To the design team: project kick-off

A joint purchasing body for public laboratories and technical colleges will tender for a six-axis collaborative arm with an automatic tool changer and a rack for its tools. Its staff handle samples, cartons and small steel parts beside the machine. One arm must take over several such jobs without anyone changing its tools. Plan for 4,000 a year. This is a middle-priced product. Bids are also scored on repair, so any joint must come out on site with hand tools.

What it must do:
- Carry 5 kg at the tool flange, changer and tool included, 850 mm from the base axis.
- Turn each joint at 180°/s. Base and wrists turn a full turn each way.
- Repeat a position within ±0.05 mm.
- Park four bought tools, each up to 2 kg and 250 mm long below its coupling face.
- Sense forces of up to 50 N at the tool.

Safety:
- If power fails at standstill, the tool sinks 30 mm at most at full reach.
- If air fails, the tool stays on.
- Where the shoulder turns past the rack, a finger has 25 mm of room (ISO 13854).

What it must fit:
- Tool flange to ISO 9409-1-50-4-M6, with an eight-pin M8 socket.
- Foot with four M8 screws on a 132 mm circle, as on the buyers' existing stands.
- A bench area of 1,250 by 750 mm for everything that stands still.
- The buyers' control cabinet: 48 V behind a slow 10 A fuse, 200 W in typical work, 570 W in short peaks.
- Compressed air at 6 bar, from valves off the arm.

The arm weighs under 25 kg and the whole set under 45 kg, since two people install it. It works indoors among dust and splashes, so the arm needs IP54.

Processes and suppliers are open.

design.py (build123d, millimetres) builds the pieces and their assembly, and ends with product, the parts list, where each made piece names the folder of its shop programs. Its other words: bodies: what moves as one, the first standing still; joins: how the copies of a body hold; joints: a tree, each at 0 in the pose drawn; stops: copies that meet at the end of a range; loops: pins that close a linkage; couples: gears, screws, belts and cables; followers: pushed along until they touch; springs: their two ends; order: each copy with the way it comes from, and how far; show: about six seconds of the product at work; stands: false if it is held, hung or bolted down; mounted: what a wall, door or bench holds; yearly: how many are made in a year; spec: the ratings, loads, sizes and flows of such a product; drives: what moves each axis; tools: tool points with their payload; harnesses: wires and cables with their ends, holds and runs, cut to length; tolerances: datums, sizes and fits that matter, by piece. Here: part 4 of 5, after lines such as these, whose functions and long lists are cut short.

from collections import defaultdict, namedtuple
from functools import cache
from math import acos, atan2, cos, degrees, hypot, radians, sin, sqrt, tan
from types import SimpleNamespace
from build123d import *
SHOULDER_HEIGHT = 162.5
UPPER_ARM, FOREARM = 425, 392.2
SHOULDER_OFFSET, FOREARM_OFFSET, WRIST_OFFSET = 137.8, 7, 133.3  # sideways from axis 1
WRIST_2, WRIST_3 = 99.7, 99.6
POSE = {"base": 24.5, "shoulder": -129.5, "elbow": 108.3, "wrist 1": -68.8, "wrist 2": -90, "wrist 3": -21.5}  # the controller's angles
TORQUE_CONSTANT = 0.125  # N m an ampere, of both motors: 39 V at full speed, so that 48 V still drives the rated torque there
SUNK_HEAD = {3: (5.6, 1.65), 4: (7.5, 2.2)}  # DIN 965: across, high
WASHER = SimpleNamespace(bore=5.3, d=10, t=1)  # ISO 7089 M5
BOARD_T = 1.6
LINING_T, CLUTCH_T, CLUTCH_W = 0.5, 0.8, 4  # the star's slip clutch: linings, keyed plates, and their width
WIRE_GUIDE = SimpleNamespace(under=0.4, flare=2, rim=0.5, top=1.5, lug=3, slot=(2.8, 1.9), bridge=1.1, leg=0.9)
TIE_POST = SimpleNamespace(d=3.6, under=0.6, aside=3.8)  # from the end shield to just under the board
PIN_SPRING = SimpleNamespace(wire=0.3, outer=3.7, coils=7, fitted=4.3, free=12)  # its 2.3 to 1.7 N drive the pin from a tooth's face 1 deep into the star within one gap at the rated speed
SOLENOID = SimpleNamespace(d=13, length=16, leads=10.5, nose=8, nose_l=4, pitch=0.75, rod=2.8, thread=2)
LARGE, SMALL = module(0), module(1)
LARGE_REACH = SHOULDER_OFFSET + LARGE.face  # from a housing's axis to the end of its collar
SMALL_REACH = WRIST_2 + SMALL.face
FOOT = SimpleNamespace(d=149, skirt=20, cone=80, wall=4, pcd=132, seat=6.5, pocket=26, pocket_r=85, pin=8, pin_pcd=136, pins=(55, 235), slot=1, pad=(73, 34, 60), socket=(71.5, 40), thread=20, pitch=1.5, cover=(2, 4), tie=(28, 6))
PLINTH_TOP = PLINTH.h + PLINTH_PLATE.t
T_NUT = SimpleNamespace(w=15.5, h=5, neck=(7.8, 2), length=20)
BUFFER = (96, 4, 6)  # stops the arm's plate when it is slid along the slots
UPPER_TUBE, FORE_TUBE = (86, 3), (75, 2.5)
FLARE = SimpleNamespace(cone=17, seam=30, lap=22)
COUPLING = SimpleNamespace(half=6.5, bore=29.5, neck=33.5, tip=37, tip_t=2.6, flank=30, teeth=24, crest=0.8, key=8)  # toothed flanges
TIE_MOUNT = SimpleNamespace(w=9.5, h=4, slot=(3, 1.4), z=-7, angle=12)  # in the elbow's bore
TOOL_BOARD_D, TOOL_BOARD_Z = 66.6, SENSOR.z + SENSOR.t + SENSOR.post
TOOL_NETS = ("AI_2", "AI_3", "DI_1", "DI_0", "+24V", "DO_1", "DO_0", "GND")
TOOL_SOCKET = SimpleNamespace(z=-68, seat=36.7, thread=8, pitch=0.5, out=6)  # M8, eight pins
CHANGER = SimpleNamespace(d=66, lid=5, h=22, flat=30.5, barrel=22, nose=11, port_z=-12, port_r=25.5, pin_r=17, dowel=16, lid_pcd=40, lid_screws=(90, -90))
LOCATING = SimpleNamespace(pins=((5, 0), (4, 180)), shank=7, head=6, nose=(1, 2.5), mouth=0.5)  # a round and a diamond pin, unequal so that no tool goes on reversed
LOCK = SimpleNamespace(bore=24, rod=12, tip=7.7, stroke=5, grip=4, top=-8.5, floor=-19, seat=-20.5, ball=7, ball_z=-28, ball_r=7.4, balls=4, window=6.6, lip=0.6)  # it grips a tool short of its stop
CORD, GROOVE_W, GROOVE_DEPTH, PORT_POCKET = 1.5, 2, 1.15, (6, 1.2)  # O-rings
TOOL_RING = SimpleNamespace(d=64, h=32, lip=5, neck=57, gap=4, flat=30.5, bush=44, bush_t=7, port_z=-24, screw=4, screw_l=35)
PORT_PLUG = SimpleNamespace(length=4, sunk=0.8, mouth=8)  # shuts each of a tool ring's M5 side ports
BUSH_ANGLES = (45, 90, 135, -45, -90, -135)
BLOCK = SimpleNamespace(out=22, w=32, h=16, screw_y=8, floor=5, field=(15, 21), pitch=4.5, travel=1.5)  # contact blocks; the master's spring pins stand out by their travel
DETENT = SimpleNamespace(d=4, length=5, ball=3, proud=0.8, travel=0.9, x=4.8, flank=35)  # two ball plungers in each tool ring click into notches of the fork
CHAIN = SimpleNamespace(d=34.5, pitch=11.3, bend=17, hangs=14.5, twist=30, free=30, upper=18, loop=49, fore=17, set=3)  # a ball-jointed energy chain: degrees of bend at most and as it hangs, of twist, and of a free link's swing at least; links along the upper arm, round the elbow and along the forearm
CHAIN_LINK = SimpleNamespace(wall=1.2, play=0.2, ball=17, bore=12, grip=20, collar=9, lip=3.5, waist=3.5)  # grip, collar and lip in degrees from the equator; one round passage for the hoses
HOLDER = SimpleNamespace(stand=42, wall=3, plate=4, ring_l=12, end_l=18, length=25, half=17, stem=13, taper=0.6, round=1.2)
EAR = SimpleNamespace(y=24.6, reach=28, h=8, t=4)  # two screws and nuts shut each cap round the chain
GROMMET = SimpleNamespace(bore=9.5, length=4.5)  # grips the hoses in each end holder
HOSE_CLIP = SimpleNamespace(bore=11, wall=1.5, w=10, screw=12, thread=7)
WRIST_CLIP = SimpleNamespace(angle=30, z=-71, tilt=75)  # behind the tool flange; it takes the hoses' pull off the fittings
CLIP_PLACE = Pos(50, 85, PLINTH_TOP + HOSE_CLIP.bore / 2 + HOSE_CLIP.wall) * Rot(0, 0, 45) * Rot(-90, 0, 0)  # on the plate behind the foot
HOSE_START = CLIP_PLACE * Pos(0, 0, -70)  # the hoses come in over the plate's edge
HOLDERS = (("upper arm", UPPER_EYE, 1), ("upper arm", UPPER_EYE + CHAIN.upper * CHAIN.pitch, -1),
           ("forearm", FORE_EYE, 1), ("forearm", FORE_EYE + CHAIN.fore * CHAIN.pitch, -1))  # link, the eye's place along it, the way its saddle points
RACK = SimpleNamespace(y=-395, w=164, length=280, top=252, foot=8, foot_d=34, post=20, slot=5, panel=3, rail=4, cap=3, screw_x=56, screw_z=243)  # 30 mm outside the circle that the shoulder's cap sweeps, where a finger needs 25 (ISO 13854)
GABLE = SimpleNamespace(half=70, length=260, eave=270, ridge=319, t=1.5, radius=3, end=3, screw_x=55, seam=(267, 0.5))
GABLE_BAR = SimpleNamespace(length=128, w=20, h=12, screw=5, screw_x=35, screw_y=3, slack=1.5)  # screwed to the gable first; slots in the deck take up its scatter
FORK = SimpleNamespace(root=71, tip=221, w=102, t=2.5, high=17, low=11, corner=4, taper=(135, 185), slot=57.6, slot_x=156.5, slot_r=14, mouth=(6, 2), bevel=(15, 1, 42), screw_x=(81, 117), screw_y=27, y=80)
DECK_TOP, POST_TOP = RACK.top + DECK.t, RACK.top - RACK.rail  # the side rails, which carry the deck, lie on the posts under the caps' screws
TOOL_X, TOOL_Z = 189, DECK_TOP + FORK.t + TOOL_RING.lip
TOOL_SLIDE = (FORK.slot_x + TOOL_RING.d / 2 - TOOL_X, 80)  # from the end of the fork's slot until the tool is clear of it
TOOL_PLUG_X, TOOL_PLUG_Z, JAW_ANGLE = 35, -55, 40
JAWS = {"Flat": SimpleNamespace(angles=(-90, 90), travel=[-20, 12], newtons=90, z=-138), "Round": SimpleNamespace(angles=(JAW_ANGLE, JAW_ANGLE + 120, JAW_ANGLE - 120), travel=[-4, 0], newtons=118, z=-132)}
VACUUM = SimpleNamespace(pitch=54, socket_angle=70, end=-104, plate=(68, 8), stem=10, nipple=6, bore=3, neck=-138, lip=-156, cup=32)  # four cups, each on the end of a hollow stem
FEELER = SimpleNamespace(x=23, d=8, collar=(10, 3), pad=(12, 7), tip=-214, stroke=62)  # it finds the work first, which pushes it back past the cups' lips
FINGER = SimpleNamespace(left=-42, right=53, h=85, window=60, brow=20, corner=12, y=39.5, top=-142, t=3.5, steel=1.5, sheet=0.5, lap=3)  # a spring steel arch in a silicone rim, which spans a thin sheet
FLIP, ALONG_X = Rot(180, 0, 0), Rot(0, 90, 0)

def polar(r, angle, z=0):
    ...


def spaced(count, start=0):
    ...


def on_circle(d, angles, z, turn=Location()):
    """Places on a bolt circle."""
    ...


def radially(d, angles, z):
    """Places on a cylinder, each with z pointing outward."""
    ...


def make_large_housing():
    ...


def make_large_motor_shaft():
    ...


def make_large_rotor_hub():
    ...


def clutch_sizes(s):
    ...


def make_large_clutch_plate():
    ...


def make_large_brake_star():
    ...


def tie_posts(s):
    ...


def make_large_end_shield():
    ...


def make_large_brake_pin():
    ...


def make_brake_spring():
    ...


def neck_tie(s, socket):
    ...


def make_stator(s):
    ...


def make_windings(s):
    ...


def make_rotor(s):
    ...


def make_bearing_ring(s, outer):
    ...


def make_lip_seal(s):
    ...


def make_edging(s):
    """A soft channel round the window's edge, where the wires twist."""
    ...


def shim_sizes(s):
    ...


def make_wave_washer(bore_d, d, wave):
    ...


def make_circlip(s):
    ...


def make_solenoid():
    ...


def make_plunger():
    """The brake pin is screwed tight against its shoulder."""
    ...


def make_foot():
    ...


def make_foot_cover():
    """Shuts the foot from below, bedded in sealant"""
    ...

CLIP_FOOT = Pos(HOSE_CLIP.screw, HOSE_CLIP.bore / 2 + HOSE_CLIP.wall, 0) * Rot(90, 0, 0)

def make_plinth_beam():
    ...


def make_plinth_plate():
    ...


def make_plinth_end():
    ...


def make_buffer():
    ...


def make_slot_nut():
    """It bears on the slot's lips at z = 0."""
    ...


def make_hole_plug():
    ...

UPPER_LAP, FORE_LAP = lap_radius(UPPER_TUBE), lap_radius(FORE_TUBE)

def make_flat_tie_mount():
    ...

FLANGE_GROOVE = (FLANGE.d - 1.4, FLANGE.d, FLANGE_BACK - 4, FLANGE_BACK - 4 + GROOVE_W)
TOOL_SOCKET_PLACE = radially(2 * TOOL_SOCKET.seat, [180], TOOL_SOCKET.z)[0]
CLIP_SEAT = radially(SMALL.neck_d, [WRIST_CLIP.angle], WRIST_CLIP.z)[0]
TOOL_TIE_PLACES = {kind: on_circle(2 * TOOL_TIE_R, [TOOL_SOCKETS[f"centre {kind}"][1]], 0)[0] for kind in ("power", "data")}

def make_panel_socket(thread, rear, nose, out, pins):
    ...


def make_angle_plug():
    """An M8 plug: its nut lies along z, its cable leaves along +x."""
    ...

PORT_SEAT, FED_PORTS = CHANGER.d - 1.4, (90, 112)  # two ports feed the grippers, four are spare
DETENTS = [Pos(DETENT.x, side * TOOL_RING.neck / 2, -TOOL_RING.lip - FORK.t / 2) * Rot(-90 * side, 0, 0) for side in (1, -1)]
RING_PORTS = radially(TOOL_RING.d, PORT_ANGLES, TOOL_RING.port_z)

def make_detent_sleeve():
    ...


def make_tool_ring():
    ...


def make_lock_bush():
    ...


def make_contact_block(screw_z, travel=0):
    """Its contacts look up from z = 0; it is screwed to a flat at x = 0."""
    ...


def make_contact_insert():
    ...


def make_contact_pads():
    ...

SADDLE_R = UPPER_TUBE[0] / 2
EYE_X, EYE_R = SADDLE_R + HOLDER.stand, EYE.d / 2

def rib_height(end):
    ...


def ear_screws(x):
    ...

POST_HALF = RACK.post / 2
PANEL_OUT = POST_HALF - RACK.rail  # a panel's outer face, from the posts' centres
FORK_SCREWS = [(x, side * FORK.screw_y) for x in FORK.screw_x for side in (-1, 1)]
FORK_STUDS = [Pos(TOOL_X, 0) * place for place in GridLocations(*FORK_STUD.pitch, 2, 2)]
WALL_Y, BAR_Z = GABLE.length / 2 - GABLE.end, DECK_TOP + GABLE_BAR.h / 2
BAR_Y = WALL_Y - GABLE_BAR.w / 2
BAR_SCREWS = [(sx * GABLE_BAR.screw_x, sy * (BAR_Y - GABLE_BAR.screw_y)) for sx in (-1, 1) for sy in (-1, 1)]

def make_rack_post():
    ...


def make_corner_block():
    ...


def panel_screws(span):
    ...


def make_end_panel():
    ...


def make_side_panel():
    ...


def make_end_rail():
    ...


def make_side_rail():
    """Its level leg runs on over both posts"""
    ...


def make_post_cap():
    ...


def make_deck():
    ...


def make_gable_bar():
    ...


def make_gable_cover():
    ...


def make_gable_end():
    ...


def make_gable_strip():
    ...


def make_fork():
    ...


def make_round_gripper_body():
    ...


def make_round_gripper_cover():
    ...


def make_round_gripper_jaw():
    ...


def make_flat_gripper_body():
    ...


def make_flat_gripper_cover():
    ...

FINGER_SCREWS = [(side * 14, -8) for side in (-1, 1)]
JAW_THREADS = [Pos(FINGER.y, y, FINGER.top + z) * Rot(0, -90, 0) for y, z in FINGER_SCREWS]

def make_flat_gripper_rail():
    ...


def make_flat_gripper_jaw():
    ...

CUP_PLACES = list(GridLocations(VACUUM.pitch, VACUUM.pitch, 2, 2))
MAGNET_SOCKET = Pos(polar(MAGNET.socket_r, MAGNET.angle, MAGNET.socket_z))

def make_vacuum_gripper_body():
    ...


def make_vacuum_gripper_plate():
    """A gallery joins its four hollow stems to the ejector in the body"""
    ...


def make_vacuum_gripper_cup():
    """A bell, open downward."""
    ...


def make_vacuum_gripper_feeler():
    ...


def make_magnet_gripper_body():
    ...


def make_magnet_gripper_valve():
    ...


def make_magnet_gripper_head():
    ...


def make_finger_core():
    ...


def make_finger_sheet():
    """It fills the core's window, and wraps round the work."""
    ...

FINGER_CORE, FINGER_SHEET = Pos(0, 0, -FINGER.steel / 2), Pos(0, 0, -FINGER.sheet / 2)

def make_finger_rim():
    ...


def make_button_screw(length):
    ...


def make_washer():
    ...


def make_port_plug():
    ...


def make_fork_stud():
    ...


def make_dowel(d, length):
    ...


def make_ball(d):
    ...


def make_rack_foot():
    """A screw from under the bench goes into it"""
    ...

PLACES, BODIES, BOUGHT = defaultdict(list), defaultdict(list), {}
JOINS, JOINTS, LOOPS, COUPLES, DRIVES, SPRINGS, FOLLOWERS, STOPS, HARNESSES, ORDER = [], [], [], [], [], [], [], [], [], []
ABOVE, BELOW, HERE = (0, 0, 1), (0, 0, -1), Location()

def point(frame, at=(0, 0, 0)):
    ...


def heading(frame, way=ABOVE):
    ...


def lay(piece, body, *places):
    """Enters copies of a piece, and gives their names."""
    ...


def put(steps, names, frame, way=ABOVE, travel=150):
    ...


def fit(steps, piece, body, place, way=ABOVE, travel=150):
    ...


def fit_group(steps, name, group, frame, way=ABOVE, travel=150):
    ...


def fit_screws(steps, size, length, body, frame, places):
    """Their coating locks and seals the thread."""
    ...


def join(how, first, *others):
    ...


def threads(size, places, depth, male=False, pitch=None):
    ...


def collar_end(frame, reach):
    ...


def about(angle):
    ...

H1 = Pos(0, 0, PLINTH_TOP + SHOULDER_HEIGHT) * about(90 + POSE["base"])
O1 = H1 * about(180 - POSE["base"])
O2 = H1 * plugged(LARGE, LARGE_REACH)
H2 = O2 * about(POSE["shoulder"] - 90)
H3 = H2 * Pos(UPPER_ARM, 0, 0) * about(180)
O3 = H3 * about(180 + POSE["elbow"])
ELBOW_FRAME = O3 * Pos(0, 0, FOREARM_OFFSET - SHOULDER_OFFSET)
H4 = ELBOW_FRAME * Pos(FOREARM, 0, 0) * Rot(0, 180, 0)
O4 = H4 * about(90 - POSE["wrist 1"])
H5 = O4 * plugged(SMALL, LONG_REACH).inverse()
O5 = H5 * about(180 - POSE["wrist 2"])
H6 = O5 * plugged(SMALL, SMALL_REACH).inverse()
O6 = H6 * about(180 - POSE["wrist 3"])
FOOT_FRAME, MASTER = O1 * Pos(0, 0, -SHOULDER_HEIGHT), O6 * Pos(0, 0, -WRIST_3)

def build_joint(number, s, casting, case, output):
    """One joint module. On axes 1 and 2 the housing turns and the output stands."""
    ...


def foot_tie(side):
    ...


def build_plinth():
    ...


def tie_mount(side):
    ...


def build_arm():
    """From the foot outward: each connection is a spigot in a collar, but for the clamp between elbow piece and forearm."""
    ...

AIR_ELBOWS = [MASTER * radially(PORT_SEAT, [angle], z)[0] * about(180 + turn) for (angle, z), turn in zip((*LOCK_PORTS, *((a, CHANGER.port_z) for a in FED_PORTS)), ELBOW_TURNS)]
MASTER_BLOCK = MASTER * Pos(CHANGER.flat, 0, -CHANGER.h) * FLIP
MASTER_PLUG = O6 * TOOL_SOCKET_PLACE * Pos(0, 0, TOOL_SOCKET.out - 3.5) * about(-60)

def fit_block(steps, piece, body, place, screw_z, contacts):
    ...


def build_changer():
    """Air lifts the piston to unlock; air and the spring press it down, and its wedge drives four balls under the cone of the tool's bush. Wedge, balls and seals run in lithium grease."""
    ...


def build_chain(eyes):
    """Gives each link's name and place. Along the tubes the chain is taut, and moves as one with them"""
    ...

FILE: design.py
def build_holders():
    """Gives the name and the frame of each piece that holds the dress pack, with z toward the wrist."""
    eyes, caps = {}, []
    for key, link, place in (("clip", "base", CLIP_PLACE), ("wrist clip", "flange link", O6 * CLIP_SEAT * about(-90 - WRIST_CLIP.tilt) * CLIP_FOOT.inverse())):
        eyes[key] = fit(ORDER, "Hose clip", link, place, (0, -1, 0), 30), place
        fit_screws(ORDER, 3, 8, link, place * CLIP_FOOT, [Pos(0, 0, 2 * HOSE_CLIP.wall)])
    for k, (link, along, way) in enumerate(HOLDERS):
        frame, d, strap = (H2, UPPER_TUBE[0], "Upper strap") if link == "upper arm" else (ELBOW_FRAME, FORE_TUBE[0], "Forearm strap")
        end = k in (0, len(HOLDERS) - 1)
        on_tube = frame * Plane((along - way * rib_height(end), 0, 0), x_dir=(0, -1, 0), z_dir=(way, 0, 0)).location
        seat = on_tube * Pos(d / 2 - SADDLE_R, 0, 0)
        piece, sense = "End holder" if end else "Mid holder", HERE if way > 0 else FLIP
        name = fit(ORDER, piece, link, seat, (1, 0, 0), 40)
        webbing = lay(strap, link, on_tube * Pos(0, 0, HOLDER.plate + 0.5))
        ORDER.append({"put": webbing, "in_place": "wound"})
        join("tie", webbing[0], name, "Upper tube-1" if link == "upper arm" else "Forearm tube-1")  # it closes by hook and loop
        eye = seat * Pos(EYE_X, 0, 0)
        eyes[f"eye {k + 1}"] = name, eye * Pos(0, 0, rib_height(end)) * sense
        if end:
            eyes[f"grommet {k + 1}"] = fit(ORDER, "Hose grommet", link, eye, (1, 0, 0), 40), eye * Pos(0, 0, GROMMET.length / 2) * sense
        caps.append((f"{piece} cap", link, eye))
    guides = list(enumerate(build_chain(eyes), 1))[CHAIN.upper:-CHAIN.fore:CHAIN.set]
    eyes |= {f"link {k}": (name, place * Pos(0, 0, CHAIN_LINK.waist)) for k, (name, place) in guides}
    for k, (piece, link, eye) in enumerate(caps, 1):
        lid = fit(ORDER, piece, link, eye, (1, 0, 0), 40)
        if f"grommet {k}" in eyes:
            join("clamp", lid, eyes[f"grommet {k}"][0])
        for place in ear_screws(-EAR.t):
            ORDER.append({"put": lay("Nut M3", link, eye * place * FLIP), "path": [heading(eye, (-3, 0, 0)), heading(eye, (0, place.position.Y, 0))]})
        fit_screws(ORDER, 3, 12, link, eye, ear_screws(EAR.t))
    return eyes


RACK_FRAME = Pos(0, RACK.y, 0)
UPRIGHT = Rot(90, 0, 0)  # stands a flat piece up, its thickness toward -y
STATIONS = {"front right": Pos(0, -FORK.y), "rear right": Pos(0, FORK.y), "front left": Pos(0, -FORK.y) * about(180), "rear left": Pos(0, FORK.y) * about(180)}


def build_rack():
    sides = [(RACK_FRAME * about(turn) * Pos(0, -(RACK.length if kind == "End" else RACK.w) / 2, 0), kind, RACK.w if kind == "End" else RACK.length)
             for turn, kind in zip(spaced(4), ("End", "Side") * 2)]
    corners = [side * Pos(span / 2, 0, 0) * about(-90) for side, _, span in sides]
    put(ORDER, lay("Rack foot", "base", *corners), HERE)
    posts = put(ORDER, lay("Rack post", "base", *corners), HERE, travel=30)
    for k, (side, kind, span) in enumerate(sides):
        panel = fit(ORDER, f"{kind} panel", "base", side * Pos(0, RACK.panel - PANEL_OUT, 0) * UPRIGHT, (0, 1, 0), RACK.top)
        join("glue", panel, posts[k], posts[k - 1])
    put(ORDER, lay("Corner block", "base", *corners), HERE, travel=30)
    for side, kind, span in sides:
        fit(ORDER, f"{kind} rail", "base", side * Pos(0, -POST_HALF, RACK.top) * Rot(0, 180, 0), BELOW, 30)
        heads = [side * Pos(x, -POST_HALF, RACK.screw_z) * UPRIGHT for x in panel_screws(span)]
        put(ORDER, lay("Button screw", "base", *heads), heads[0], travel=20)
    put(ORDER, lay("Post cap", "base", *[c * Pos(0, 0, RACK.top) for c in corners]), HERE)
    put(ORDER, lay("Washer M5", "base", *[c * Pos(0, 0, RACK.top + RACK.cap) for c in corners]), HERE)
    fit_screws(ORDER, 5, 35, "base", HERE, [c * Pos(0, 0, RACK.top + RACK.cap + WASHER.t) for c in corners])


def build_deck():
    """Gable and deck are joined on the bench; the forks' screws then hold the deck on the rails."""
    ends, steps, group = [RACK_FRAME * about(turn) for turn in (0, 180)], [], []
    cover = fit(group, "Gable cover", "base", RACK_FRAME)
    join("weld", cover, *[fit(group, piece, "base", end * Pos(0, -WALL_Y, 0) * UPRIGHT) for end in ends for piece in ("Gable end", "Gable strip")])
    fit_group(steps, "gable", group, HERE)
    for end in ends:
        fit(steps, "Gable bar", "base", end * Pos(0, -BAR_Y, BAR_Z), BELOW, 40)
        heads = [end * Pos(side * GABLE.screw_x, -GABLE.length / 2, BAR_Z) * UPRIGHT for side in (-1, 1)]
        put(steps, lay("Button screw", "base", *heads), heads[0], travel=20)
    fit(steps, "Deck", "base", RACK_FRAME * Pos(0, 0, RACK.top), BELOW)
    fit_screws(steps, GABLE_BAR.screw, 16, "base", RACK_FRAME, [Pos(*at, RACK.top) * FLIP for at in BAR_SCREWS])
    fit_group(ORDER, "deck", steps, HERE)


def tool_frame(station):
    return RACK_FRAME * STATIONS[station] * Pos(TOOL_X, 0, TOOL_Z)


def tool_plug(station):
    if station == "rear left":
        return tool_frame(station) * MAGNET_SOCKET * about(180)
    turn = VACUUM.socket_angle if station == "rear right" else 0
    return tool_frame(station) * radially(2 * TOOL_PLUG_X, [turn], TOOL_PLUG_Z)[0] * about(180 + turn)


TOOL_BLOCK = Pos(TOOL_RING.flat, 0, 0)


def lay_jaws(kind, frame, body, housing):
    """Each finger of an air gripper slides outward along its angle; the two fed ports open and close them together."""
    jaws, names = JAWS[kind], []
    for k, angle in enumerate(jaws.angles, 1):
        name, place = f"{kind.lower()} jaw {k}", frame * about(angle)
        names += lay(f"{kind} gripper jaw", name, place)
        JOINTS.append({"name": name, "type": "slide", "on": body, "moves": name, "at": point(place, (0, 0, jaws.z)), "axis": heading(place, (1, 0, 0)), "range": jaws.travel})
        DRIVES.append({"joint": name, "by": [housing, names[-1]], "rated": jaws.newtons, "peak": round(1.2 * jaws.newtons), "speed": 100})  # at 5 bar, and at 6
    return names


def build_tool(station, pieces):
    frame, body, steps, kind = tool_frame(station), f"{station} tool", [], pieces[0].split()[0]
    gripper = [lay(piece, body, frame)[0] for piece in pieces]
    if kind in JAWS:
        gripper += lay_jaws(kind, frame, body, gripper[-1])
    if kind == "Vacuum":
        gripper += lay("Vacuum gripper cup", body, *[frame * p for p in CUP_PLACES]) + lay("Vacuum gripper feeler", "feeler", frame * Pos(FEELER.x, 0, 0))
        JOINTS.append({"name": "feeler", "type": "slide", "on": body, "moves": "feeler", "at": point(frame, (FEELER.x, 0, VACUUM.end)), "axis": heading(frame), "range": [0, FEELER.stroke]})
        STOPS.extend({"joint": "feeler", "at": at, "between": [gripper[-1], other]} for at, other in ((0, gripper[1]), (FEELER.stroke, gripper[0])))
    put(steps, gripper, frame)
    put(steps, lay("Port seal", body, *[frame * p for p in on_circle(2 * CHANGER.port_r, FED_PORTS, PORT_POCKET[1] / 2 - TOOL_RING.h)]), frame)
    adapter, pressed_in = fit(steps, "Tool ring", body, frame), {}
    for k, place in enumerate((frame * p for p in DETENTS), 1):
        name, centre = f"{station} detent {k}", place * Pos(0, 0, DETENT.proud - DETENT.ball / 2)
        sleeve, ball = put(steps, lay("Detent sleeve", body, place) + lay("Detent ball", name, centre), place, travel=20)
        join("press", adapter, sleeve)
        pressed_in[ball] = heading(place, (0, 0, -DETENT.proud))
        JOINTS.append({"name": name, "type": "slide", "on": body, "moves": name, "at": point(centre), "axis": heading(place), "range": [-DETENT.proud, DETENT.travel - DETENT.proud]})
        FOLLOWERS.append({"joint": name, "between": [ball, f"Fork-{list(STATIONS).index(station) + 1}"], "toward": 1})
    for place in RING_PORTS:
        fit(steps, "Port plug", body, frame * place * Pos(0, 0, -PORT_PLUG.sunk), travel=15)
    fit(steps, "Lock bush", body, frame)
    fit_screws(steps, TOOL_RING.screw, TOOL_RING.screw_l, body, frame, on_circle(2 * CHANGER.pin_r, BUSH_ANGLES, -TOOL_RING.screw - 0.2))
    fit_block(steps, "Tool contact block", body, frame * TOOL_BLOCK, -BLOCK.h / 2 - 3, ("Contact pads", body))
    fit(steps, "Angle plug", body, tool_plug(station), travel=30)
    for k, side in enumerate((-1, 1) if kind == "Flat" else (), 1):  # both fingers have their wide leg outboard
        middle, jaw, group = frame * Pos(0, side * (FINGER.y - FINGER.steel / 2), FINGER.top) * UPRIGHT, f"flat jaw {k}", []
        inserts = fit(group, "Finger core", jaw, middle * FINGER_CORE), fit(group, "Finger sheet", jaw, middle * FINGER_SHEET)
        rim = fit(group, "Finger rim", jaw, middle)
        JOINS.extend([rim, insert, "overmould"] for insert in inserts)
        fit_group(steps, f"finger {k}", group, frame, BELOW)
        heads = [middle * Pos(*at) * (HERE if side > 0 else FLIP) * Pos(0, 0, FINGER.steel / 2) for at in FINGER_SCREWS]
        put(steps, lay("Screw M4x8", jaw, *heads), heads[0], travel=30)
    seat = RACK_FRAME * STATIONS[station] * Pos(0, 0, DECK_TOP)
    group = []
    join("press", fit(group, "Fork", "base", seat), *put(group, lay("Fork stud", "base", *[seat * Pos(0, 0, FORK.t) * place for place in FORK_STUDS]), seat, travel=20))
    fit_group(steps, f"{station} fork", group, seat, (-1, 0, 0))
    steps[-1]["aside"] = pressed_in
    fit_group(ORDER, f"{station} station", steps, frame, (1, 0, 0))
    for x, length in zip(FORK.screw_x, (12, 8)):  # into the rail, and into the deck
        fit_screws(ORDER, 5, length, "base", seat, [Pos(*at, FORK.t) for at in FORK_SCREWS if at[0] == x])
    # A parked tool hangs on its fork, where the detents hold it with 10 N; once it is locked on, the arm carries it
    JOINTS.append({"name": body, "type": "slide", "on": "base", "moves": body, "at": point(frame, (0, 0, -TOOL_RING.lip)), "axis": heading(frame, (1, 0, 0)), "range": TOOL_SLIDE, "comes_out": True})


BASE_SOCKET = FOOT_FRAME * Pos(FOOT.socket[0], 0, FOOT.socket[1]) * ALONG_X
TOOLS = {"front right": ["Flat gripper body", "Flat gripper cover", "Flat gripper rail"], "rear right": ["Vacuum gripper body", "Vacuum gripper plate"],
         "front left": ["Round gripper body", "Round gripper cover"], "rear left": ["Magnet gripper valve", "Magnet gripper body", "Magnet gripper head"]}
build_plinth()
build_rack()
build_deck()
for station, parts in TOOLS.items():
    build_tool(station, parts)
MODULES = [build_joint(1, LARGE, "Large housing", H1, O1), build_joint(2, LARGE, "Large housing", H2, O2), build_joint(3, LARGE, "Large housing", H3, O3),
           build_joint(4, SMALL, "Small housing", H4, O4), build_joint(5, SMALL, "Long housing", H5, O5), build_joint(6, SMALL, "Small housing", H6, O6)]
build_arm()
build_changer()
EYES = build_holders()

# ================================================================ wiring
# Rails. 48 V comes by the base socket from the control box, which holds the mains and a slow 10 A fuse, and keeps the whole arm to 480 of its 570 W, and so the plugs to 10 A.
#   Its stop button brakes the arm under power, then cuts the rail, and all brake pins drop. The cable's screen earths the arm through the socket's shell.
#   To the elbow the rail is looped from board to board in AWG16 (12 A) on JST VH (10 A).
#   The wrists' branch (3.4 A) leaves the elbow's board by a socket of its own (J7) behind a slow 5 A fuse: two AWG24 wires and two JST XH contacts a pole (6 A).
#   A twisted RS-485 pair on JST GH runs beside it. Each bundle is tied on both sides of each joint, so that no twist reaches a crimp.
#   All wires through the joints are fine-stranded torsion wire in thin PTFE, on which they slide over each other, and leave each liner through a bell mouth.
#   Each drive board makes 12 V 0.6 A for its gate drivers, and from that 3.3 V 0.06 A for its logic. The tool board also makes 24 V 0.6 A for the tool.
# Each motor: the three-phase bridge of its joint's board, by its three leads (J5). Large: 11.2 A, 15 A at peak torque, AWG16 on MR30 (15 A). Small: 2 A, 2.8 A at peak, AWG24 on JST XH (3 A).
# Each brake solenoid: 48 V behind a 1 A fuse and a low-side switch there, by its two leads (J6); full on for 0.1 s to pull in, then pulsed to 12 V to hold.
# Encoders: the three read heads are soldered under the drive board. Force-torque sensor: its eight half bridges are soldered to the tool board's eight-channel converter.
# Tool: two analogue inputs, two digital inputs and two outputs go by the M8 socket and the contact blocks to the gripper. Air: four hoses in the dress pack.
LENGTHS = {"Foot power": [51, 270, 14.5], "Shoulder power": [5.1, 220, 14.5], "Upper arm power": [5.1, 120, 217, 120, 5.1], "Forearm power": [12.3, 236, 264, 80, 11],
           "Wrist 1 power": [8.6, 167, 11], "Wrist 2 power": [8.6, 154, 11], "Wrist 3 power": [8.6, 124, 8],
           "Foot data": [55, 230, 19], "Shoulder data": [3.8, 215, 19], "Upper arm data": [3.8, 115, 217, 115, 3.8], "Forearm data": [19, 238, 264, 80, 10],
           "Wrist 1 data": [11.6, 163, 10], "Wrist 2 data": [11.6, 153, 10], "Wrist 3 data": [11.6, 124, 9.3],
           "Tool socket leads": [17.2], "Changer cable": [155], "Tool cables": [28, 64, 28, 100],
           "Dress pack": [41, 41, 41, 41, 30.5, 1040, 46, 217.2, 205.9, 60, 710, 170, 225, 125, 120]}  # free lengths
PLUGS = {"centre power": "J1", "centre data": "J2", "neck power": "J3", "neck data": "J4", "motor": "J5", "brake": "J6", "wrist power": "J7"}
SAME_BUS = "by the reach of its leads; a swap does no harm, as both sockets carry the same bus pin for pin"
TOOL_COLOURS = ("white", "brown", "green", "yellow", "grey", "pink", "blue", "red")


def harness(name, ends, runs, length=None, **more):
    """Enters a harness; each None in its runs takes the next of its cut lengths."""
    lengths = iter([length] if length else LENGTHS[name])
    cut = lambda via: [next(lengths) if item is None else item for item in via]
    HARNESSES.append({"name": name, "ends": ends, "runs": [{**run, "via": cut(run["via"])} for run in runs], **more})


def end_on(copy, by, frame, at=(0, 0, 0), out=ABOVE, row=(0, 1, 0), **more):
    return {"on": copy, "by": by, "at": point(frame, at), "out": heading(frame, out), "row": heading(frame, row), **more}


BUNDLES = {"data": (1.8, [["BUS_A", "a.1", "b.1", "AWG26 PTFE flex white", 0.05], ["BUS_B", "a.2", "b.2", "AWG26 PTFE flex orange", 0.05]]),
           "trunk": (4.1, [["+48V", "a.1", "b.1", "AWG16 PTFE flex red", 10], ["GND", "a.2", "b.2", "AWG16 PTFE flex black", 10]]),
           "branch": (2.6, [[net, f"a.{k}", f"b.{k}", f"AWG24 PTFE flex {colour}", 1.7] for k, (net, colour) in enumerate([("+48V", "red")] * 2 + [("GND", "black")] * 2, 1)])}  # across, wires
Leg = namedtuple("Leg", "end tie way")  # a plug, its tie, and the points on from the tie


def tie(copy, frame, at, along):
    return {"tie": copy, "at": point(frame, at), "along": heading(frame, along)}


def centre_leg(joint, socket, across, sense):
    """From a board's middle socket over the wire guide's lug, and through the guide tube."""
    s, angle = joint.s, joint.s.lugs[socket]
    lane = angle + (-60 if "data" in socket else 60)
    lug = tie(joint.mouth, joint.case * about(angle), (s.tie_r, 0, s.board_top + WIRE_GUIDE.slot[1] + WIRE_GUIDE.bridge + across / 2), (-sense, 0, 0))
    return Leg({"board": joint.board, "ref": PLUGS[socket], "keyed": SAME_BUS, "fitted_in_place": s is SMALL}, lug,
               [point(joint.case, polar(0.2 * s.guide_seat, lane, z)) for z in (s.board_top - 12, s.mouth_z - 1.5)])


def neck_leg(joint, socket, across, sense):
    """From a tie at a board's rim down beside the motor's can, and through the window into the neck."""
    s, side = joint.s, -1 if "data" in socket else 1
    gutter, aside = (s.stator_r + 3 + s.r - s.wall) / 2, side * TIE_POST.aside
    if s.neck_tie_r:
        hold = tie(joint.board, joint.case * neck_tie(s, socket), (0, 0, across / 2 + (1.4 if side > 0 else 1)), (sense, 0, 0))
        over_rim = [point(joint.case * about(s.bus_angle), (gutter + 1, aside, s.board_z - 4))]
    else:
        hold, over_rim = tie(joint.shield, joint.case * tie_posts(s)[side], ((TIE_POST.d + across) / 2 + 1.4, 0, s.board_post - TIE_POST.under - 2), (0, 0, -sense)), []
    return Leg({"board": joint.board, "ref": PLUGS[socket], "keyed": SAME_BUS}, hold,
               [*over_rim, point(joint.case * about(0.8 * s.bus_angle), (gutter + 1, aside, s.floor + 0.6 * s.window[1])), point(joint.case, (s.r + 10, s.bus_angle / 2 + 0.7 * aside, 5))])

def wire_arm():
    base, shoulder, elbow, wrist_1, wrist_2, wrist_3 = MODULES
    for number, kind, side in ((1, "power", 1), (2, "data", -1)):
        trunk, branch = (BUNDLES["trunk"], BUNDLES["branch"]) if kind == "power" else (BUNDLES["data"],) * 2
        centre, rim, outlet = f"centre {kind}", f"neck {kind}", "wrist power" if kind == "power" else "centre data"
        tape = lambda copy, frame, r, z, way, **more: {"by": "tape", "on": copy, "at": point(frame, polar(r - 0.4, 12 * side, z)), "along": heading(frame, way), **more}
        inlet = Leg(end_on("Base socket-1", "lead", BASE_SOCKET, (0, 4 * side, -8), BELOW, (1, 0, 0)),
                    tie(f"Flat tie mount-{number}", foot_tie(side), (0, 0, TIE_MOUNT.h + trunk[0] / 2), (-1, 0, 0)), [point(FOOT_FRAME, (0, 4 * side, 45))])
        tool = Leg({"board": "Tool board-1", "ref": PLUGS[centre]}, tie("Tool board-1", O6 * TOOL_TIE_PLACES[kind], (0, 0, TOOL_BOARD_Z + BOARD_T + branch[0] / 2 + 0.6), (1, 0, 0)), [])
        bend = [point(ELBOW_FRAME, (12, 4 * side, 20))]
        holds = {"low": tape("Upper flare-1", collar_end(H2, LARGE_REACH) * about(180), UPPER_LAP - 3 - trunk[0] / 2, FLARE.seam, ABOVE),
                 "high": tape("Upper flare-2", collar_end(H3, LARGE_REACH) * about(180), UPPER_LAP - 3 - trunk[0] / 2, FLARE.seam, BELOW),
                 "near": tie(f"Tie mount-{number}", tie_mount(side), (COUPLING.bore - TIE_MOUNT.h - branch[0] / 2 - 0.1, 0, 0), ABOVE),
                 "far": tape("Forearm end-1", collar_end(H4, SMALL_REACH) * about(180), FORE_LAP - 3 - branch[0] / 2, 16, BELOW, after="@forearm tube")}
        for name, (_, wires), a, middle, b, laid, plugged_in in (
                ("Foot", trunk, inlet, [], centre_leg(base, centre, trunk[0], -1), "Base socket-1", "@base joint"),
                ("Shoulder", trunk, neck_leg(base, rim, trunk[0], 1), [], centre_leg(shoulder, centre, trunk[0], -1), "@base joint", "@shoulder joint"),
                ("Upper arm", trunk, neck_leg(shoulder, rim, trunk[0], 1), ["low", None, "high", None], neck_leg(elbow, rim, trunk[0], -1), "@upper arm tube", "@elbow joint"),
                ("Forearm", branch, centre_leg(elbow, outlet, branch[0], 1), [*bend, "near", None, "far", None], neck_leg(wrist_1, rim, branch[0], -1), "@elbow piece", "@wrist 1 joint"),
                ("Wrist 1", branch, centre_leg(wrist_1, centre, branch[0], 1), [], neck_leg(wrist_2, rim, branch[0], -1), "@wrist 1 joint", "@wrist 2 joint"),
                ("Wrist 2", branch, centre_leg(wrist_2, centre, branch[0], 1), [], neck_leg(wrist_3, rim, branch[0], -1), "@wrist 2 joint", "@wrist 3 joint"),
                ("Wrist 3", branch, centre_leg(wrist_3, centre, branch[0], 1), [], tool, "@wrist 3 joint", None)):
            later = {"after": plugged_in} if plugged_in else {}
            if a.end.get("ref") == PLUGS["wrist power"]:
                wires = [[net.replace("+48V", "+48V_WRISTS>+48V"), *rest] for net, *rest in wires]
            run = {"via": ["a", None, "tie a", None, *a.way, *middle, *b.way[::-1], "tie b", None, "b"]} | ({"cover": "twisted"} if kind == "data" else {})
            harness(f"{name} {kind}", {"a": a.end, "b": b.end | later}, [run], after=laid, wires=wires,
                    holds={"tie a": a.tie, "tie b": b.tie | later, **{key: hold for key, hold in holds.items() if key in middle}})
    for joint in MODULES:
        s, title, after = joint.s, joint.name.capitalize(), f"@{joint.name} board"
        leads, gutter, size, amps = joint.case * about(s.lead_angle), (s.stator_r + 3 + s.r - s.wall) / 2, "AWG16 PTFE" if s is LARGE else "AWG24 silicone", round(s.motor / TORQUE_CONSTANT, 1)
        start = end_on(joint.coils, "lead", leads, (s.stator_r - s.winding[0], 0, s.stack_top + s.winding[1] * 0.6), (1, 0, 0))
        harness(f"{title} motor leads", {"a": start, "b": {"board": joint.board, "ref": PLUGS["motor"], "after": after}},
                [{"via": ["a", None, point(leads, (gutter, 0, s.shield_z + 2)), point(leads, (gutter, 0, s.board_z - 2)), "b"]}], s.lead_l[0], after=joint.coils,
                wires=[[f"PH_{phase}", f"a.{k}", f"b.{k}", f"{size} {colour}", amps] for k, (phase, colour) in enumerate(zip("UVW", ("yellow", "green", "blue")), 1)])
        height, (r, angle, _) = s.solenoid_z + SOLENOID.leads, s.sockets["brake"]
        start = end_on(joint.solenoid, "lead", joint.case * about(s.pin_angle), (s.pin_r, SOLENOID.d / 2 * (1 if angle > s.pin_angle else -1), height), (0, 1 if angle > s.pin_angle else -1, 0), (1, 0, 0))
        harness(f"{title} brake leads", {"a": start, "b": {"board": joint.board, "ref": PLUGS["brake"]}},
                [{"via": ["a", None, point(joint.case, polar(r, 0.8 * angle + 0.2 * s.pin_angle, s.board_top + 12)), "b"]}], s.lead_l[1], after=after,
                wires=[["+48V_BRAKE", "a.1", "b.1", "AWG28 PTFE red", 0.17], ["BRAKE", "a.2", "b.2", "AWG28 PTFE black", 0.17]])
    harness("Tool socket leads", {"a": {"board": "Tool board-1", "ref": "J3", "fitted_in_place": True}, "b": end_on("Tool socket-1", "lead", O6 * TOOL_SOCKET_PLACE, (0, 0, -5), BELOW)}, [{"via": ["a", None, "b"]}], after="Tool socket-1",
            wires=[[net, f"a.{k}", f"b.{k}", f"AWG28 PTFE {colour}", 0.6 if k > 4 else 0.02] for k, (net, colour) in enumerate(zip(TOOL_NETS, TOOL_COLOURS), 1)])


def tool_cable(name, block, block_place, plug, plug_place, points, exit_at, out, length=None):
    """The lead of a contact block, with its moulded plug."""
    ends = {"a": end_on(block, "lead", block_place, exit_at, out, ABOVE if out[0] else (1, 0, 0)), "b": end_on(plug[0], "M8 8", plug_place, (12, 0, 15.5), (1, 0, 0), drawn=plug[1])}
    harness(name, ends, [{"via": ["a", None, *points, "b"]}], length, after=plug[1], cables=[{"kind": "white sensor cable", "d": 3.2, "from": "a", "to": "b", "amps": 0.6}])


def wire_tools():
    for k, (station, pieces) in enumerate(TOOLS.items(), 1):
        frame = tool_frame(station)
        loop = [point(frame, at) for at in ((64, -1, -10), (66, 0, -24), (53, 8, -32), (39, 22, -27), (42, 31, -12))]  # beside the rear left fork's tip
        way = (loop, (BLOCK.out, 0, -5), (1, 0, 0)) if station == "rear left" else ([], (BLOCK.out - 6, 0, -BLOCK.h), BELOW)
        tool_cable(f"{station.capitalize()} tool cable", f"Tool contact block-{k}", frame * TOOL_BLOCK, (f"{pieces[0]}-1", f"Angle plug-{k}"), tool_plug(station), *way, LENGTHS["Tool cables"][k - 1])
    round_the_back = [point(MASTER, polar(*p)) for p in ((48, 45, -6), (40, 75, 14), (44, 115, 24), (62, 150, 16))]
    tool_cable("Changer cable", "Master contact block-1", MASTER_BLOCK, ("Tool socket-1", f"Angle plug-{len(TOOLS) + 1}"), MASTER_PLUG, round_the_back, (BLOCK.out / 2, -BLOCK.w / 2, -BLOCK.h / 2), (0, -1, 0))


BASE_LOOP = ((0, 135, 117), (20, 210, 100), (0, 320, 95), (-25, 465, 97), (-160, 425, 100), (-300, 310, 125), (-280, 190, 185), (-220, 110, 235))  # the slack for base and shoulder hangs left of the plinth
WRIST_LOOP = ((40, 50, 75), (-20, -40, 75), (-20, -140, 60), (40, -190, 30), (95, -160, -10), (12, -62, -71))  # over the wrists and back on the side away from the forearm, from the centre of wrist 3
WRAP_ENDS = {"base wrap": (HERE, (-178, 83, 262), (0.75, -0.2, 0.65)), "wrist wrap": (H6, (145, 120, 67), (-0.9, -0.25, 0.35))}  # the spiral wrap stops short of the end holders
PORT_TURN = ((55, 15, 12), (70, 27, 6), (66, 55, 2))  # from the clip back round the changer: radius, angle, height
PORT_WAYS = (((58, 110, 10),), ((66, 110, 8), (58, 155, 18)), (), ())


def lay_dress_pack():
    """Four hoses come from the cell's valves, which are left out, and run through the chain to the changer."""
    hoses, wrapped = range(len(AIR_ELBOWS)), {"cover": "white spiral"}
    ends = {f"valve {k + 1}": {"by": "open", "body": "base", "at": point(HOSE_START, polar(3.5, 45 + 90 * k)), "out": heading(HOSE_START)} for k in hoses}
    ends |= {f"port {k + 1}": end_on(f"Air elbow-{k + 1}", "fitting", AIR_ELBOWS[k], (18.5, 0, 12), (1, 0, 0)) for k in hoses}
    loose = lambda frame, at, way: {"at": point(frame, at), "along": heading(frame, way)}
    holds = {key: {"by": name, **loose(eye, (0, 0, 0), ABOVE)} for key, (name, eye) in EYES.items() if not key.startswith("eye")}
    holds |= {"gather": loose(HOSE_START, (0, 0, 40), ABOVE)} | {key: loose(*place) for key, place in WRAP_ENDS.items()}
    round_elbow = [item for key in EYES if key.startswith("link") for item in (round(CHAIN.set * CHAIN.pitch, 1), key)][1:]
    runs = [{"via": [f"valve {k + 1}", None, "gather"]} for k in hoses]
    runs += [{"via": ["gather", None, "clip", None, *map(list, BASE_LOOP), "base wrap"], **wrapped},
             {"via": ["base wrap", None, "grommet 1", None, *round_elbow, None, "grommet 4", None, "wrist wrap"]},
             {"via": ["wrist wrap", None, *[point(H6, at) for at in WRIST_LOOP], "wrist clip"], **wrapped}]
    runs += [{"via": ["wrist clip", None, *[point(MASTER, polar(*at)) for at in PORT_TURN + PORT_WAYS[k]], f"port {k + 1}"]} for k in hoses]
    harness("Dress pack", ends, runs, after=f"Chain link-{len(PLACES['Chain link'])}", holds=holds,
            cables=[{"kind": "white PU hose 4x2.5", "d": 4, "from": f"valve {k + 1}", "to": f"port {k + 1}"} for k in hoses])


wire_arm()
wire_tools()
lay_dress_pack()

# ================================================================ pieces
GREY, BLUE, BLACK = "#6f6c6a paint", "#a9cfdf plastic", "#1c1c1e paint"
DIE_CAST, BAR, STAINLESS, BALL_STEEL = "aluminium A380", "aluminium 6061-T6", "stainless steel 304", "bearing steel 100Cr6"
MADE = {
    "Large housing": (DIE_CAST, GREY), "Small housing": (DIE_CAST, GREY), "Long housing": (DIE_CAST, GREY), "Elbow piece": ("aluminium A356", GREY), "Foot": (DIE_CAST, "aluminium"),
    "Upper tube": (BAR, "aluminium"), "Forearm tube": (BAR, "aluminium"), "Upper flare": (BAR, "aluminium"), "Forearm flare": (BAR, "aluminium"), "Forearm end": (BAR, "aluminium"),
    "Half clamp": ("aluminium 7075-T6", "aluminium"), "Clamp band": ("rubber NBR", "black rubber"), "Foot cover": ("ABS", "black plastic"), "Brake spring": ("spring steel", "steel"),
    "Sensor housing": (BAR, "aluminium"), "Sensor body": ("aluminium 7075-T6", "aluminium"), "Tool flange": ("aluminium 7075-T6", "aluminium"), "Tool board": ("FR4", "green"),
    "Changer body": (BAR, "aluminium"), "Changer lid": (BAR, "aluminium"), "Lock barrel": (BALL_STEEL, "blackened steel"),
    "Lock piston": (BALL_STEEL, "blackened steel"), "Lock spring": ("spring steel", "steel"), "Tool ring": (BAR, "aluminium"), "Lock bush": (BALL_STEEL, "nickel"),
    "Mid holder": ("PA6-GF30", "black plastic"), "End holder": ("PA6-GF30", "black plastic"), "Mid holder cap": ("PA6-GF30", "black plastic"), "End holder cap": ("PA6-GF30", "black plastic"),
    "Plinth beam": ("aluminium 6063-T6", "aluminium"), "Plinth end": ("aluminium 5052-H32", "aluminium"), "Plinth plate": (BAR, "aluminium"),
    "Rack post": ("aluminium 6063-T6", BLACK), "Corner block": ("aluminium 6063-T6", BLACK), "End panel": ("aluminium 5052-H32", BLACK), "Side panel": ("aluminium 5052-H32", BLACK), "End rail": ("mild steel S235", BLACK),
    "Side rail": ("mild steel S235", BLACK), "Post cap": ("aluminium 5052-H32", "aluminium"), "Deck": ("mild steel S235", BLACK), "Gable bar": (BAR, "aluminium"),
    "Gable cover": ("steel DC01", BLACK), "Gable end": ("steel DC01", BLACK), "Gable strip": ("mild steel S235", BLACK), "Fork": (STAINLESS, "stainless steel"),
    "Finger core": ("stainless spring steel 301", "dark grey steel"), "Finger rim": ("silicone", "#16337f plastic"), "Finger sheet": ("silicone", "#8fb4dc plastic"),
}


def unit(name, material, finish, grams, **more):
    return {"bought": name, "material": material, "finish": finish, "grams": grams, **more}


def sizes(numbers):
    return " x ".join(f"{n:g}" for n in numbers)


def washer_sizes(s):
    """The wave washers on the brake star and behind the rear bearing."""
    return (s.circlip[0] + 0.3, clutch_sizes(s)[1], s.brake_wave), (s.bearing[1] - 5, s.bearing[1] - 0.3, s.preload_wave)


def wave_washer(bore_d, d, wave, grams):
    name = f"wave spring washer {sizes((bore_d, d))}, strip {wave.t}, free height {wave.free}, {wave.newtons} N at {wave.fitted}"
    return unit(name, "spring steel", "bright steel", grams, flexible=True)


GRAMS = {"Large": dict(gear=(210, 84, 110), motor=(164, 168, 120), roller=(430, 300), washers=(2, 1.2), shim=1.3, screw=1.1),
         "Small": dict(gear=(45, 18, 24), motor=(40, 43, 33), roller=(145, 95), washers=(0.8, 0.7), shim=0.4, screw=0.5)}
for s in (LARGE, SMALL):
    grams, head = GRAMS[s.name], SUNK_HEAD[s.screw][1]
    gear = f"strain wave reducer, cup component set {s.gear}, 100 to 1, hollow-shaft wave generator, bore ground to {s.bearing[0] - 1} H6, cup bored {s.cup_bore} H6, with two dowel holes"
    motor = f"frameless torque motor {s.stator[0]} x {s.stator[2]}, bore {s.rotor_bore}, {s.motor} N m, {TORQUE_CONSTANT} N m an ampere"
    roller = f"bolted crossed roller bearing {sizes(s.roller)}, with lip seal"
    made = {"cap": ("PP", BLUE), "gasket": ("foam", "black rubber"), "band": ("rubber NBR", "black rubber"), "wear ring": ("PET", "light grey plastic"),
            "output flange": ("aluminium 7075-T6", "aluminium"), "cup ring": ("steel C45", "steel"), "guide tube": (STAINLESS, "stainless steel"), "motor shaft": ("alloy steel 42CrMo4", "steel"),
            "rotor hub": ("steel C45", "steel"), "brake star": ("steel C45", "blackened steel"), "end shield": (DIE_CAST, "aluminium"), "drive board": ("FR4", "green"), "guide liner": ("PA6", "white plastic"),
            "wire guide": ("PA6 V0", "white plastic"), "wire mouth": ("PA6 V0", "white plastic"), "clutch plate": ("spring steel", "steel"), "brake pin": ("hardened shaft steel", "steel")}
    bought = {
        "circular spline": unit(gear, "cast iron", "grey steel", grams["gear"][0]),
        "flexspline": unit(gear, "alloy steel", "bright steel", grams["gear"][1]),
        "wave generator": unit(gear, "bearing steel", "bright steel", grams["gear"][2]),
        "stator": unit(motor, "laminated silicon steel", "steel", grams["motor"][0]),
        "windings": unit(motor, "copper, potted", "copper", grams["motor"][1]),
        "rotor": unit(motor, "steel ring with neodymium magnets", "nickel", grams["motor"][2]),
        "output bearing outer ring": unit(roller, "bearing steel", "bright steel", grams["roller"][0]),
        "output bearing inner ring": unit(roller, "bearing steel", "bright steel", grams["roller"][1],
                                          threads=threads(s.inner_screw[0], on_circle(s.inner_pcd, spaced(s.cup_screws, 180 / s.cup_screws), s.roller_z, FLIP), s.roller[2])),
        "bearing outer ring": {"bought": f"BEARING {s.bearing_name}"},
        "bearing inner ring": {"bought": f"BEARING {s.bearing_name}"},
        "lip seal": unit(f"rotary shaft seal {sizes((s.bearing[0], *s.seal))}, nbr", "rubber NBR", "black rubber", s.seal[1] - 2),
        "brake washer": wave_washer(*washer_sizes(s)[0], grams["washers"][0]),
        "brake lining": unit(f"friction lining {sizes((*clutch_sizes(s), LINING_T))}, resin-bonded, dry friction 0.35", "phenolic friction material", "dark brown", round(s.circlip[0] / 75, 1)),
        "collar screw": unit(f"DIN 965 M{s.screw}x{s.collar_screw_l} 8.8 six-lobe countersunk screw, pre-coated", "steel", "zinc steel", grams["screw"],
                             threads=threads(s.screw, [Pos(0, 0, -head)], s.collar_screw_l - head, True)),
        "preload washer": wave_washer(*washer_sizes(s)[1], grams["washers"][1]),
        "edging": unit(f"self-adhesive grommet edging for walls of 3 to 4.5, {2 * sum(s.window) - 12} long", "rubber EPDM", "black rubber", round(sum(s.window) / 80, 1)),
        "V-ring": unit(f"V-ring seal, type A, for a shaft of {s.guide[0]}, nbr", "rubber NBR", "black rubber", s.guide[0] / 20),
        "friction shim": unit(f"diamond-coated friction shim {sizes(shim_sizes(s))} for cup set {s.gear}, friction 0.6", "steel", "nickel", grams["shim"]),
        "circlip": unit(f"shaft circlip DIN 471 {s.circlip[0]} x {s.circlip[2]}", "spring steel", "blackened steel", s.circlip[0] / 15, flexible=True),
        "motor encoder ring": unit(f"magnetic encoder ring {s.encoder_d[0]}, axial, incremental", "steel with bonded ferrite", "dark grey", s.encoder_d[0] // 3),
        "output encoder ring": unit(f"magnetic encoder ring {s.encoder_d[1]}, axial, absolute 18 bit", "steel with bonded ferrite", "dark grey", s.encoder_d[1] // 5),
        "motor encoder reader": unit("magnetic encoder read head, incremental, 3.3 V, board mount", "epoxy", "black plastic", 0.3),
        "output encoder reader": unit("magnetic encoder read head, absolute, 3.3 V, board mount", "epoxy", "black plastic", 0.1),
    }
    MADE.update({f"{s.name} {piece}": entry for piece, entry in made.items()})
    BOUGHT.update({f"{s.name} {piece}": entry for piece, entry in bought.items()})

BRAKE_SOLENOID, CONTACTS = "tubular pull solenoid 13 x 16, flat pole, 72 ohm, 48 V for 0.1 s to pull in, 2 W to hold, stroke 2", "contact module for tool changers, 12 poles, spring pins of 1 N on gold pads, 30 V 2 A"
BALL_PLUNGER = "spring ball plunger, smooth, press-in, 4 x 5, travel 0.9, 6 to 12 N"
ROUND_GRIPPER, FLAT_GRIPPER = "three-finger air gripper, double-acting cylinder of bore 40", "long-stroke two-finger air gripper, twin cylinder of bore 16"
VACUUM_GRIPPER, MAGNET_GRIPPER = "vacuum gripper with ejector, four cups of 32 and a sliding height feeler", "air-switched magnet gripper, bore 25, with valve box"
RING_THREADS = threads(TOOL_RING.screw, on_circle(2 * CHANGER.pin_r, BUSH_ANGLES, -TOOL_RING.h), 10)
TOOL_THREADS, VACUUM_THREADS = (RING_THREADS + threads(8, radially(2 * (TOOL_PLUG_X + 3.5), [angle], TOOL_PLUG_Z), 3.5, True, 1) for angle in (0, VACUUM.socket_angle))
O_RINGS = {"Flange seal": FLANGE_GROOVE[0] - 0.1, "Piston seal": 21.5, "Rod seal": 11.5, "Port seal": 3}
BOUGHT.update({name: {"bought": f"ORING {d:g}x{CORD}", "material": "rubber NBR"} for name, d in O_RINGS.items()})
BOUGHT.update({
    "Screw M4x8": {"bought": "ISO4762 M4x8 12.9 pre-coated"}, "Nut M3": {"bought": "ISO4032 M3"}, "Button screw": {"bought": "ISO7380 M3x8", "finish": "blackened steel"}, "Lock ball": {"bought": f"BALL {LOCK.ball}"},
    "Foot dowel": {"bought": "ISO2338 8x16"}, "Flange dowel": {"bought": "ISO2338 6x16"}, "Sensor dowel": {"bought": "ISO2338 4x10"}, "Key pin": {"bought": "ISO2338 3x6"},
    "Cup dowel": {"bought": "ISO2338 3x20"}, "Washer M5": {"bought": "ISO7089 M5"}, "Port plug": {"bought": "ISO4026 M5x4 pre-coated with sealant", "finish": "blackened steel"},
    "Fork stud": unit("knurled press-in pilot pin 4 x 3.5 for a hole of 3, stainless", "stainless steel", "stainless steel", 0.5),
    "Round pin": unit("locating pin 5 g6 x 6, round, tapered nose, 60 HRC, ground", "hardened steel", "bright steel", 1.8),
    "Diamond pin": unit("locating pin 4 g6 x 6, diamond, tapered nose, 60 HRC, ground", "hardened steel", "bright steel", 1.1),
    "Detent sleeve": unit(BALL_PLUNGER, "stainless steel", "stainless steel", 0.3), "Detent ball": unit(BALL_PLUNGER, "hardened stainless steel", "bright steel", 0.1),
    "Solenoid": unit(BRAKE_SOLENOID, "steel and copper", "zinc steel", 14, threads=threads(SOLENOID.nose, [HERE], SOLENOID.nose_l, True, SOLENOID.pitch)),
    "Plunger": unit(BRAKE_SOLENOID, "steel", "steel", 1.7, threads=threads(SOLENOID.thread, [Pos(0, 0, -SOLENOID.nose_l - PIN_SPRING.fitted)], 3, True)),
    "Base socket": unit("circular connector M17, 4 pins, panel, front mount, 60 V, 14 A", "brass", "nickel", 38, threads=threads(FOOT.thread, [HERE], 8, True, FOOT.pitch)),
    "Tool socket": unit("circular connector M8 A, 8 pins, panel, front mount, 30 V, 1.5 A", "brass", "nickel", 4,
                        threads=threads(8, [HERE], 5, True, TOOL_SOCKET.pitch) + threads(8, [Pos(0, 0, TOOL_SOCKET.out)], 4, True, 1)),
    "Angle plug": unit("circular connector plug M8 A, 8 pins, angled, moulded", "PUR", "light grey plastic", 6, threads=threads(8, [FLIP], 3.5, pitch=1)),
    "Gauge foil": unit("strain gauge foil, sixteen 1000 ohm gauges in eight half bridges, with pin header", "polyimide", "#c8862a plastic", 0.5),
    "Master contact block": unit(CONTACTS, "PBT", "#b5b3b0 plastic", 18), "Tool contact block": unit(CONTACTS, "PBT", "#b5b3b0 plastic", 16),
    "Contact insert": unit(CONTACTS, "PBT", "black plastic", 0.3), "Contact pads": unit(CONTACTS, "brass", "gold", 1), "Contact pins": unit(CONTACTS, "brass", "gold", 1.6),
    "Air elbow": unit("push-in elbow M5, 4 mm tube, swivelling, 10 bar", "PBT and brass", "#d8d6d2 plastic", 4, threads=threads(5, [HERE], 4, True)),
    "Upper strap": unit("hook-and-loop strap 20 x 350", "fabric", "black fabric", 6), "Forearm strap": unit("hook-and-loop strap 20 x 300", "fabric", "black fabric", 5),
    "Tie mount": unit("cable tie mount 9.5 x 9.5, for bonding", "PA6", "white plastic", 0.3),
    "Flat tie mount": unit("cable tie mount 9.5 x 9.5, flat, for bonding", "PA6", "white plastic", 0.3),
    "Brake pin bush": unit(f"hardened guide bush {sizes((LARGE.pin[0] + 0.1, *LARGE.pin_bush))}", "hardened steel", "bright steel", 6),
    "Chain link": unit(f"ball-jointed energy chain for robots, {CHAIN.d} across, pitch {CHAIN.pitch}, R40", "PA6", "black plastic", 4),
    "Hose grommet": unit("slit sealing insert 36 x 4.5 for four hoses of 4", "rubber EPDM", "black rubber", 5),
    "Hose clip": unit("P-clip 11 x 10, hole 3.4", "PA6", "black plastic", 1),
    "Slot nut": unit("T-slot nut, slot 8, M6", "steel", "zinc steel", 13, threads=threads(6, [Pos(0, 0, T_NUT.neck[1])], T_NUT.h + T_NUT.neck[1])),
    "Buffer": unit(f"self-adhesive rubber buffer strip {sizes(BUFFER)}", "rubber EPDM", "black rubber", 3), "Hole plug": unit("ribbed hole plug 10", "LDPE", "light grey plastic", 0.6),
    "Rack foot": unit("machine foot 34 x 8 with M5 stud and tapped hole", "PA6 and steel", "black plastic", 10, threads=threads(5, [Pos(0, 0, RACK.foot + 10)], 10, True) + threads(5, [FLIP], RACK.foot - 2)),
    "Round gripper body": unit(ROUND_GRIPPER, "aluminium", "chrome", 330, threads=TOOL_THREADS), "Round gripper cover": unit(ROUND_GRIPPER, "aluminium and resin", "#a39c9b plastic", 420),
    "Round gripper jaw": unit(ROUND_GRIPPER, "aluminium", "#77706c paint", 25),
    "Flat gripper body": unit(FLAT_GRIPPER, "aluminium", "aluminium", 340, threads=TOOL_THREADS), "Flat gripper cover": unit(FLAT_GRIPPER, "aluminium and resin", "#c9c2be plastic", 430),
    "Flat gripper rail": unit(FLAT_GRIPPER, "steel", "stainless steel", 100), "Flat gripper jaw": unit(FLAT_GRIPPER, "steel", "stainless steel", 40, threads=threads(4, JAW_THREADS, 9)),
    "Vacuum gripper body": unit(VACUUM_GRIPPER, "aluminium", "aluminium", 440, threads=VACUUM_THREADS), "Vacuum gripper plate": unit(VACUUM_GRIPPER, "aluminium", BLACK, 115),
    "Vacuum gripper cup": unit(VACUUM_GRIPPER, "silicone", "#1272c8 plastic", 3.5), "Vacuum gripper feeler": unit(VACUUM_GRIPPER, "brass", "nickel", 48),
    "Magnet gripper body": unit(MAGNET_GRIPPER, "aluminium", "aluminium", 330, threads=RING_THREADS), "Magnet gripper head": unit(MAGNET_GRIPPER, "steel", "blackened steel", 450),
    "Magnet gripper valve": unit(MAGNET_GRIPPER, "aluminium and resin", BLACK, 60, threads=threads(8, [MAGNET_SOCKET * Pos(0, 0, 3.5)], 3.5, True, 1)),
})

def reach_for(x, y, z, turn):
    out = sqrt(x * x + y * y - WRIST_OFFSET ** 2)
    base = degrees(atan2(y, x) - atan2(WRIST_OFFSET, out))
    out, up = out - WRIST_2, z + WRIST_3 - PLINTH_TOP - SHOULDER_HEIGHT
    elbow = acos((out * out + up * up - UPPER_ARM ** 2 - FOREARM ** 2) / (2 * UPPER_ARM * FOREARM))
    shoulder = -degrees(atan2(up, out) + atan2(FOREARM * sin(elbow), UPPER_ARM + FOREARM * cos(elbow)))
    angles = (base, shoulder, degrees(elbow), -90 - shoulder - degrees(elbow), -90, (base - turn + 180) % 360 - 180)
    return {name: round(angle - POSE[name], 3) for name, angle in zip(POSE, angles)}


def over(height, out=0):
    return reach_for(TOOL_X + out, RACK.y - FORK.y, TOOL_Z + CHANGER.h + height, 0)


def dock(heights):
    return [{"move": over(height) | {"contact pins": max(BLOCK.travel - height, 0)}, "seconds": 0.1, "steady": True} for height in heights]


def draw(places):
    return [{"move": over(0, out) | {"front right tool": out}, "seconds": 0.06, "steady": True} for out in places]


DRAW_STEP, DOCK = 8, (15, LOCATING.head, BLOCK.travel, 0)
DRAW = range(0, TOOL_SLIDE[1] + 1, DRAW_STEP)
SHOW = [{"move": {"base": -35, "shoulder": 25, "elbow": -20, "wrist 1": -35, "wrist 2": 60, "wrist 3": 90}, "seconds": 0.9}, {"move": over(170), "seconds": 1.2},
        {"move": over(DOCK[0]), "seconds": 0.5}, *dock(DOCK[1:]), {"move": {"tool lock": LOCK.grip}, "seconds": 0.2}, *draw(DRAW[1:]),
        *({"move": {"flat jaw 1": travel, "flat jaw 2": travel}, "seconds": 0.35} for travel in (JAWS["Flat"].travel[0], 0)),
        *draw(DRAW[-2::-1]), {"move": {"tool lock": 0}, "seconds": 0.2}, *dock(DOCK[-2::-1]), {"move": over(170), "seconds": 0.4}, {"move": dict.fromkeys(POSE, 0), "seconds": 1.3}]


def copies(piece, shape):
    return [place * shape for place in PLACES[piece]]


if __name__ == "__main__":
    assembly = Compound(children=[
        *copies("Rack foot", make_rack_foot()),  # Rack foot
        *copies("Rack post", make_rack_post()),  # Rack post
        *copies("Corner block", make_corner_block()),  # Corner block
        *copies("End panel", make_end_panel()),  # End panel
        *copies("End rail", make_end_rail()),  # End rail
        *copies("Button screw", make_button_screw(8)),  # Button screw
        *copies("Side panel", make_side_panel()),  # Side panel
        *copies("Side rail", make_side_rail()),  # Side rail
        *copies("Post cap", make_post_cap()),  # Post cap
        *copies("Washer M5", make_washer()),  # Washer M5
        *copies("Deck", make_deck()),  # Deck
        *copies("Fork", make_fork()),  # Fork
        *copies("Fork stud", make_fork_stud()),  # Fork stud
        *copies("Gable bar", make_gable_bar()),  # Gable bar
        *copies("Gable cover", make_gable_cover()),  # Gable cover
        *copies("Gable end", make_gable_end()),  # Gable end
        *copies("Gable strip", make_gable_strip()),  # Gable strip
        *copies("Flat gripper body", make_flat_gripper_body()),  # Flat gripper body
        *copies("Flat gripper cover", make_flat_gripper_cover()),  # Flat gripper cover
        *copies("Flat gripper rail", make_flat_gripper_rail()),  # Flat gripper rail
        *copies("Flat gripper jaw", make_flat_gripper_jaw()),  # Flat gripper jaw
        *copies("Detent sleeve", make_detent_sleeve()),  # Detent sleeve
        *copies("Detent ball", make_ball(DETENT.ball)),  # Detent ball
        *copies("Tool ring", make_tool_ring()),  # Tool ring
        *copies("Port plug", make_port_plug()),  # Port plug
        *copies("Lock bush", make_lock_bush()),  # Lock bush
        *copies("Tool contact block", make_contact_block(-BLOCK.h / 2 - 3)),  # Tool contact block
        *copies("Contact pads", make_contact_pads()),  # Contact pads
        *copies("Contact insert", make_contact_insert()),  # Contact insert
        *copies("Angle plug", make_angle_plug()),  # Angle plug
        *copies("Finger core", make_finger_core()),  # Finger core
        *copies("Finger sheet", make_finger_sheet()),  # Finger sheet
        *copies("Finger rim", make_finger_rim()),  # Finger rim
        *copies("Vacuum gripper plate", make_vacuum_gripper_plate()),  # Vacuum gripper plate
        *copies("Vacuum gripper feeler", make_vacuum_gripper_feeler()),  # Vacuum gripper feeler
        *copies("Vacuum gripper body", make_vacuum_gripper_body()),  # Vacuum gripper body
        *copies("Vacuum gripper cup", make_vacuum_gripper_cup()),  # Vacuum gripper cup
        *copies("Round gripper body", make_round_gripper_body()),  # Round gripper body
        *copies("Round gripper cover", make_round_gripper_cover()),  # Round gripper cover
        *copies("Round gripper jaw", make_round_gripper_jaw()),  # Round gripper jaw
        *copies("Magnet gripper body", make_magnet_gripper_body()),  # Magnet gripper body
        *copies("Magnet gripper valve", make_magnet_gripper_valve()),  # Magnet gripper valve
        *copies("Magnet gripper head", make_magnet_gripper_head()),  # Magnet gripper head
        *copies("Plinth beam", make_plinth_beam()),  # Plinth beam
        *copies("Plinth plate", make_plinth_plate()),  # Plinth plate
        *copies("Plinth end", make_plinth_end()),  # Plinth end
        *copies("Buffer", make_buffer()),  # Buffer
        *copies("Slot nut", make_slot_nut()),  # Slot nut
        *copies("Hole plug", make_hole_plug()),  # Hole plug
        *copies("Foot dowel", make_dowel(FOOT.pin, 16)),  # Foot dowel
        *copies("Foot", make_foot()),  # Foot
        *copies("Foot cover", make_foot_cover()),  # Foot cover
        *copies("Flat tie mount", make_flat_tie_mount()),  # Flat tie mount
        *copies("Base socket", make_panel_socket(FOOT.thread, 8, 17, 18, 4)),  # Base socket
        *copies("Large housing", make_large_housing()),  # Large housing
        *copies("Large edging", make_edging(LARGE)),  # Large edging
        *copies("Large lip seal", make_lip_seal(LARGE)),  # Large lip seal

        *copies("Large bearing outer ring", make_bearing_ring(LARGE, True)),  # Large bearing outer ring
        *copies("Large bearing inner ring", make_bearing_ring(LARGE, False)),  # Large bearing inner ring
        *copies("Large stator", make_stator(LARGE)),  # Large stator
        *copies("Large windings", make_windings(LARGE)),  # Large windings
        *copies("Large motor shaft", make_large_motor_shaft()),  # Large motor shaft
        *copies("Large rotor hub", make_large_rotor_hub()),  # Large rotor hub
        *copies("Large rotor", make_rotor(LARGE)),  # Large rotor
        *copies("Large brake star", make_large_brake_star()),  # Large brake star
        *copies("Large brake washer", make_wave_washer(*washer_sizes(LARGE)[0])),  # Large brake washer
        *copies("Large circlip", make_circlip(LARGE)),  # Large circlip
        *copies("Large end shield", make_large_end_shield()),  # Large end shield
        *copies("Large preload washer", make_wave_washer(*washer_sizes(LARGE)[1])),  # Large preload washer
        *copies("Solenoid", make_solenoid()),  # Solenoid
        *copies("Plunger", make_plunger()),  # Plunger
        *copies("Brake spring", make_brake_spring()),  # Brake spring
        *copies("Large brake pin", make_large_brake_pin()),  # Large brake pin
        *copies("Large clutch plate", make_large_clutch_plate()),  # Large clutch plate
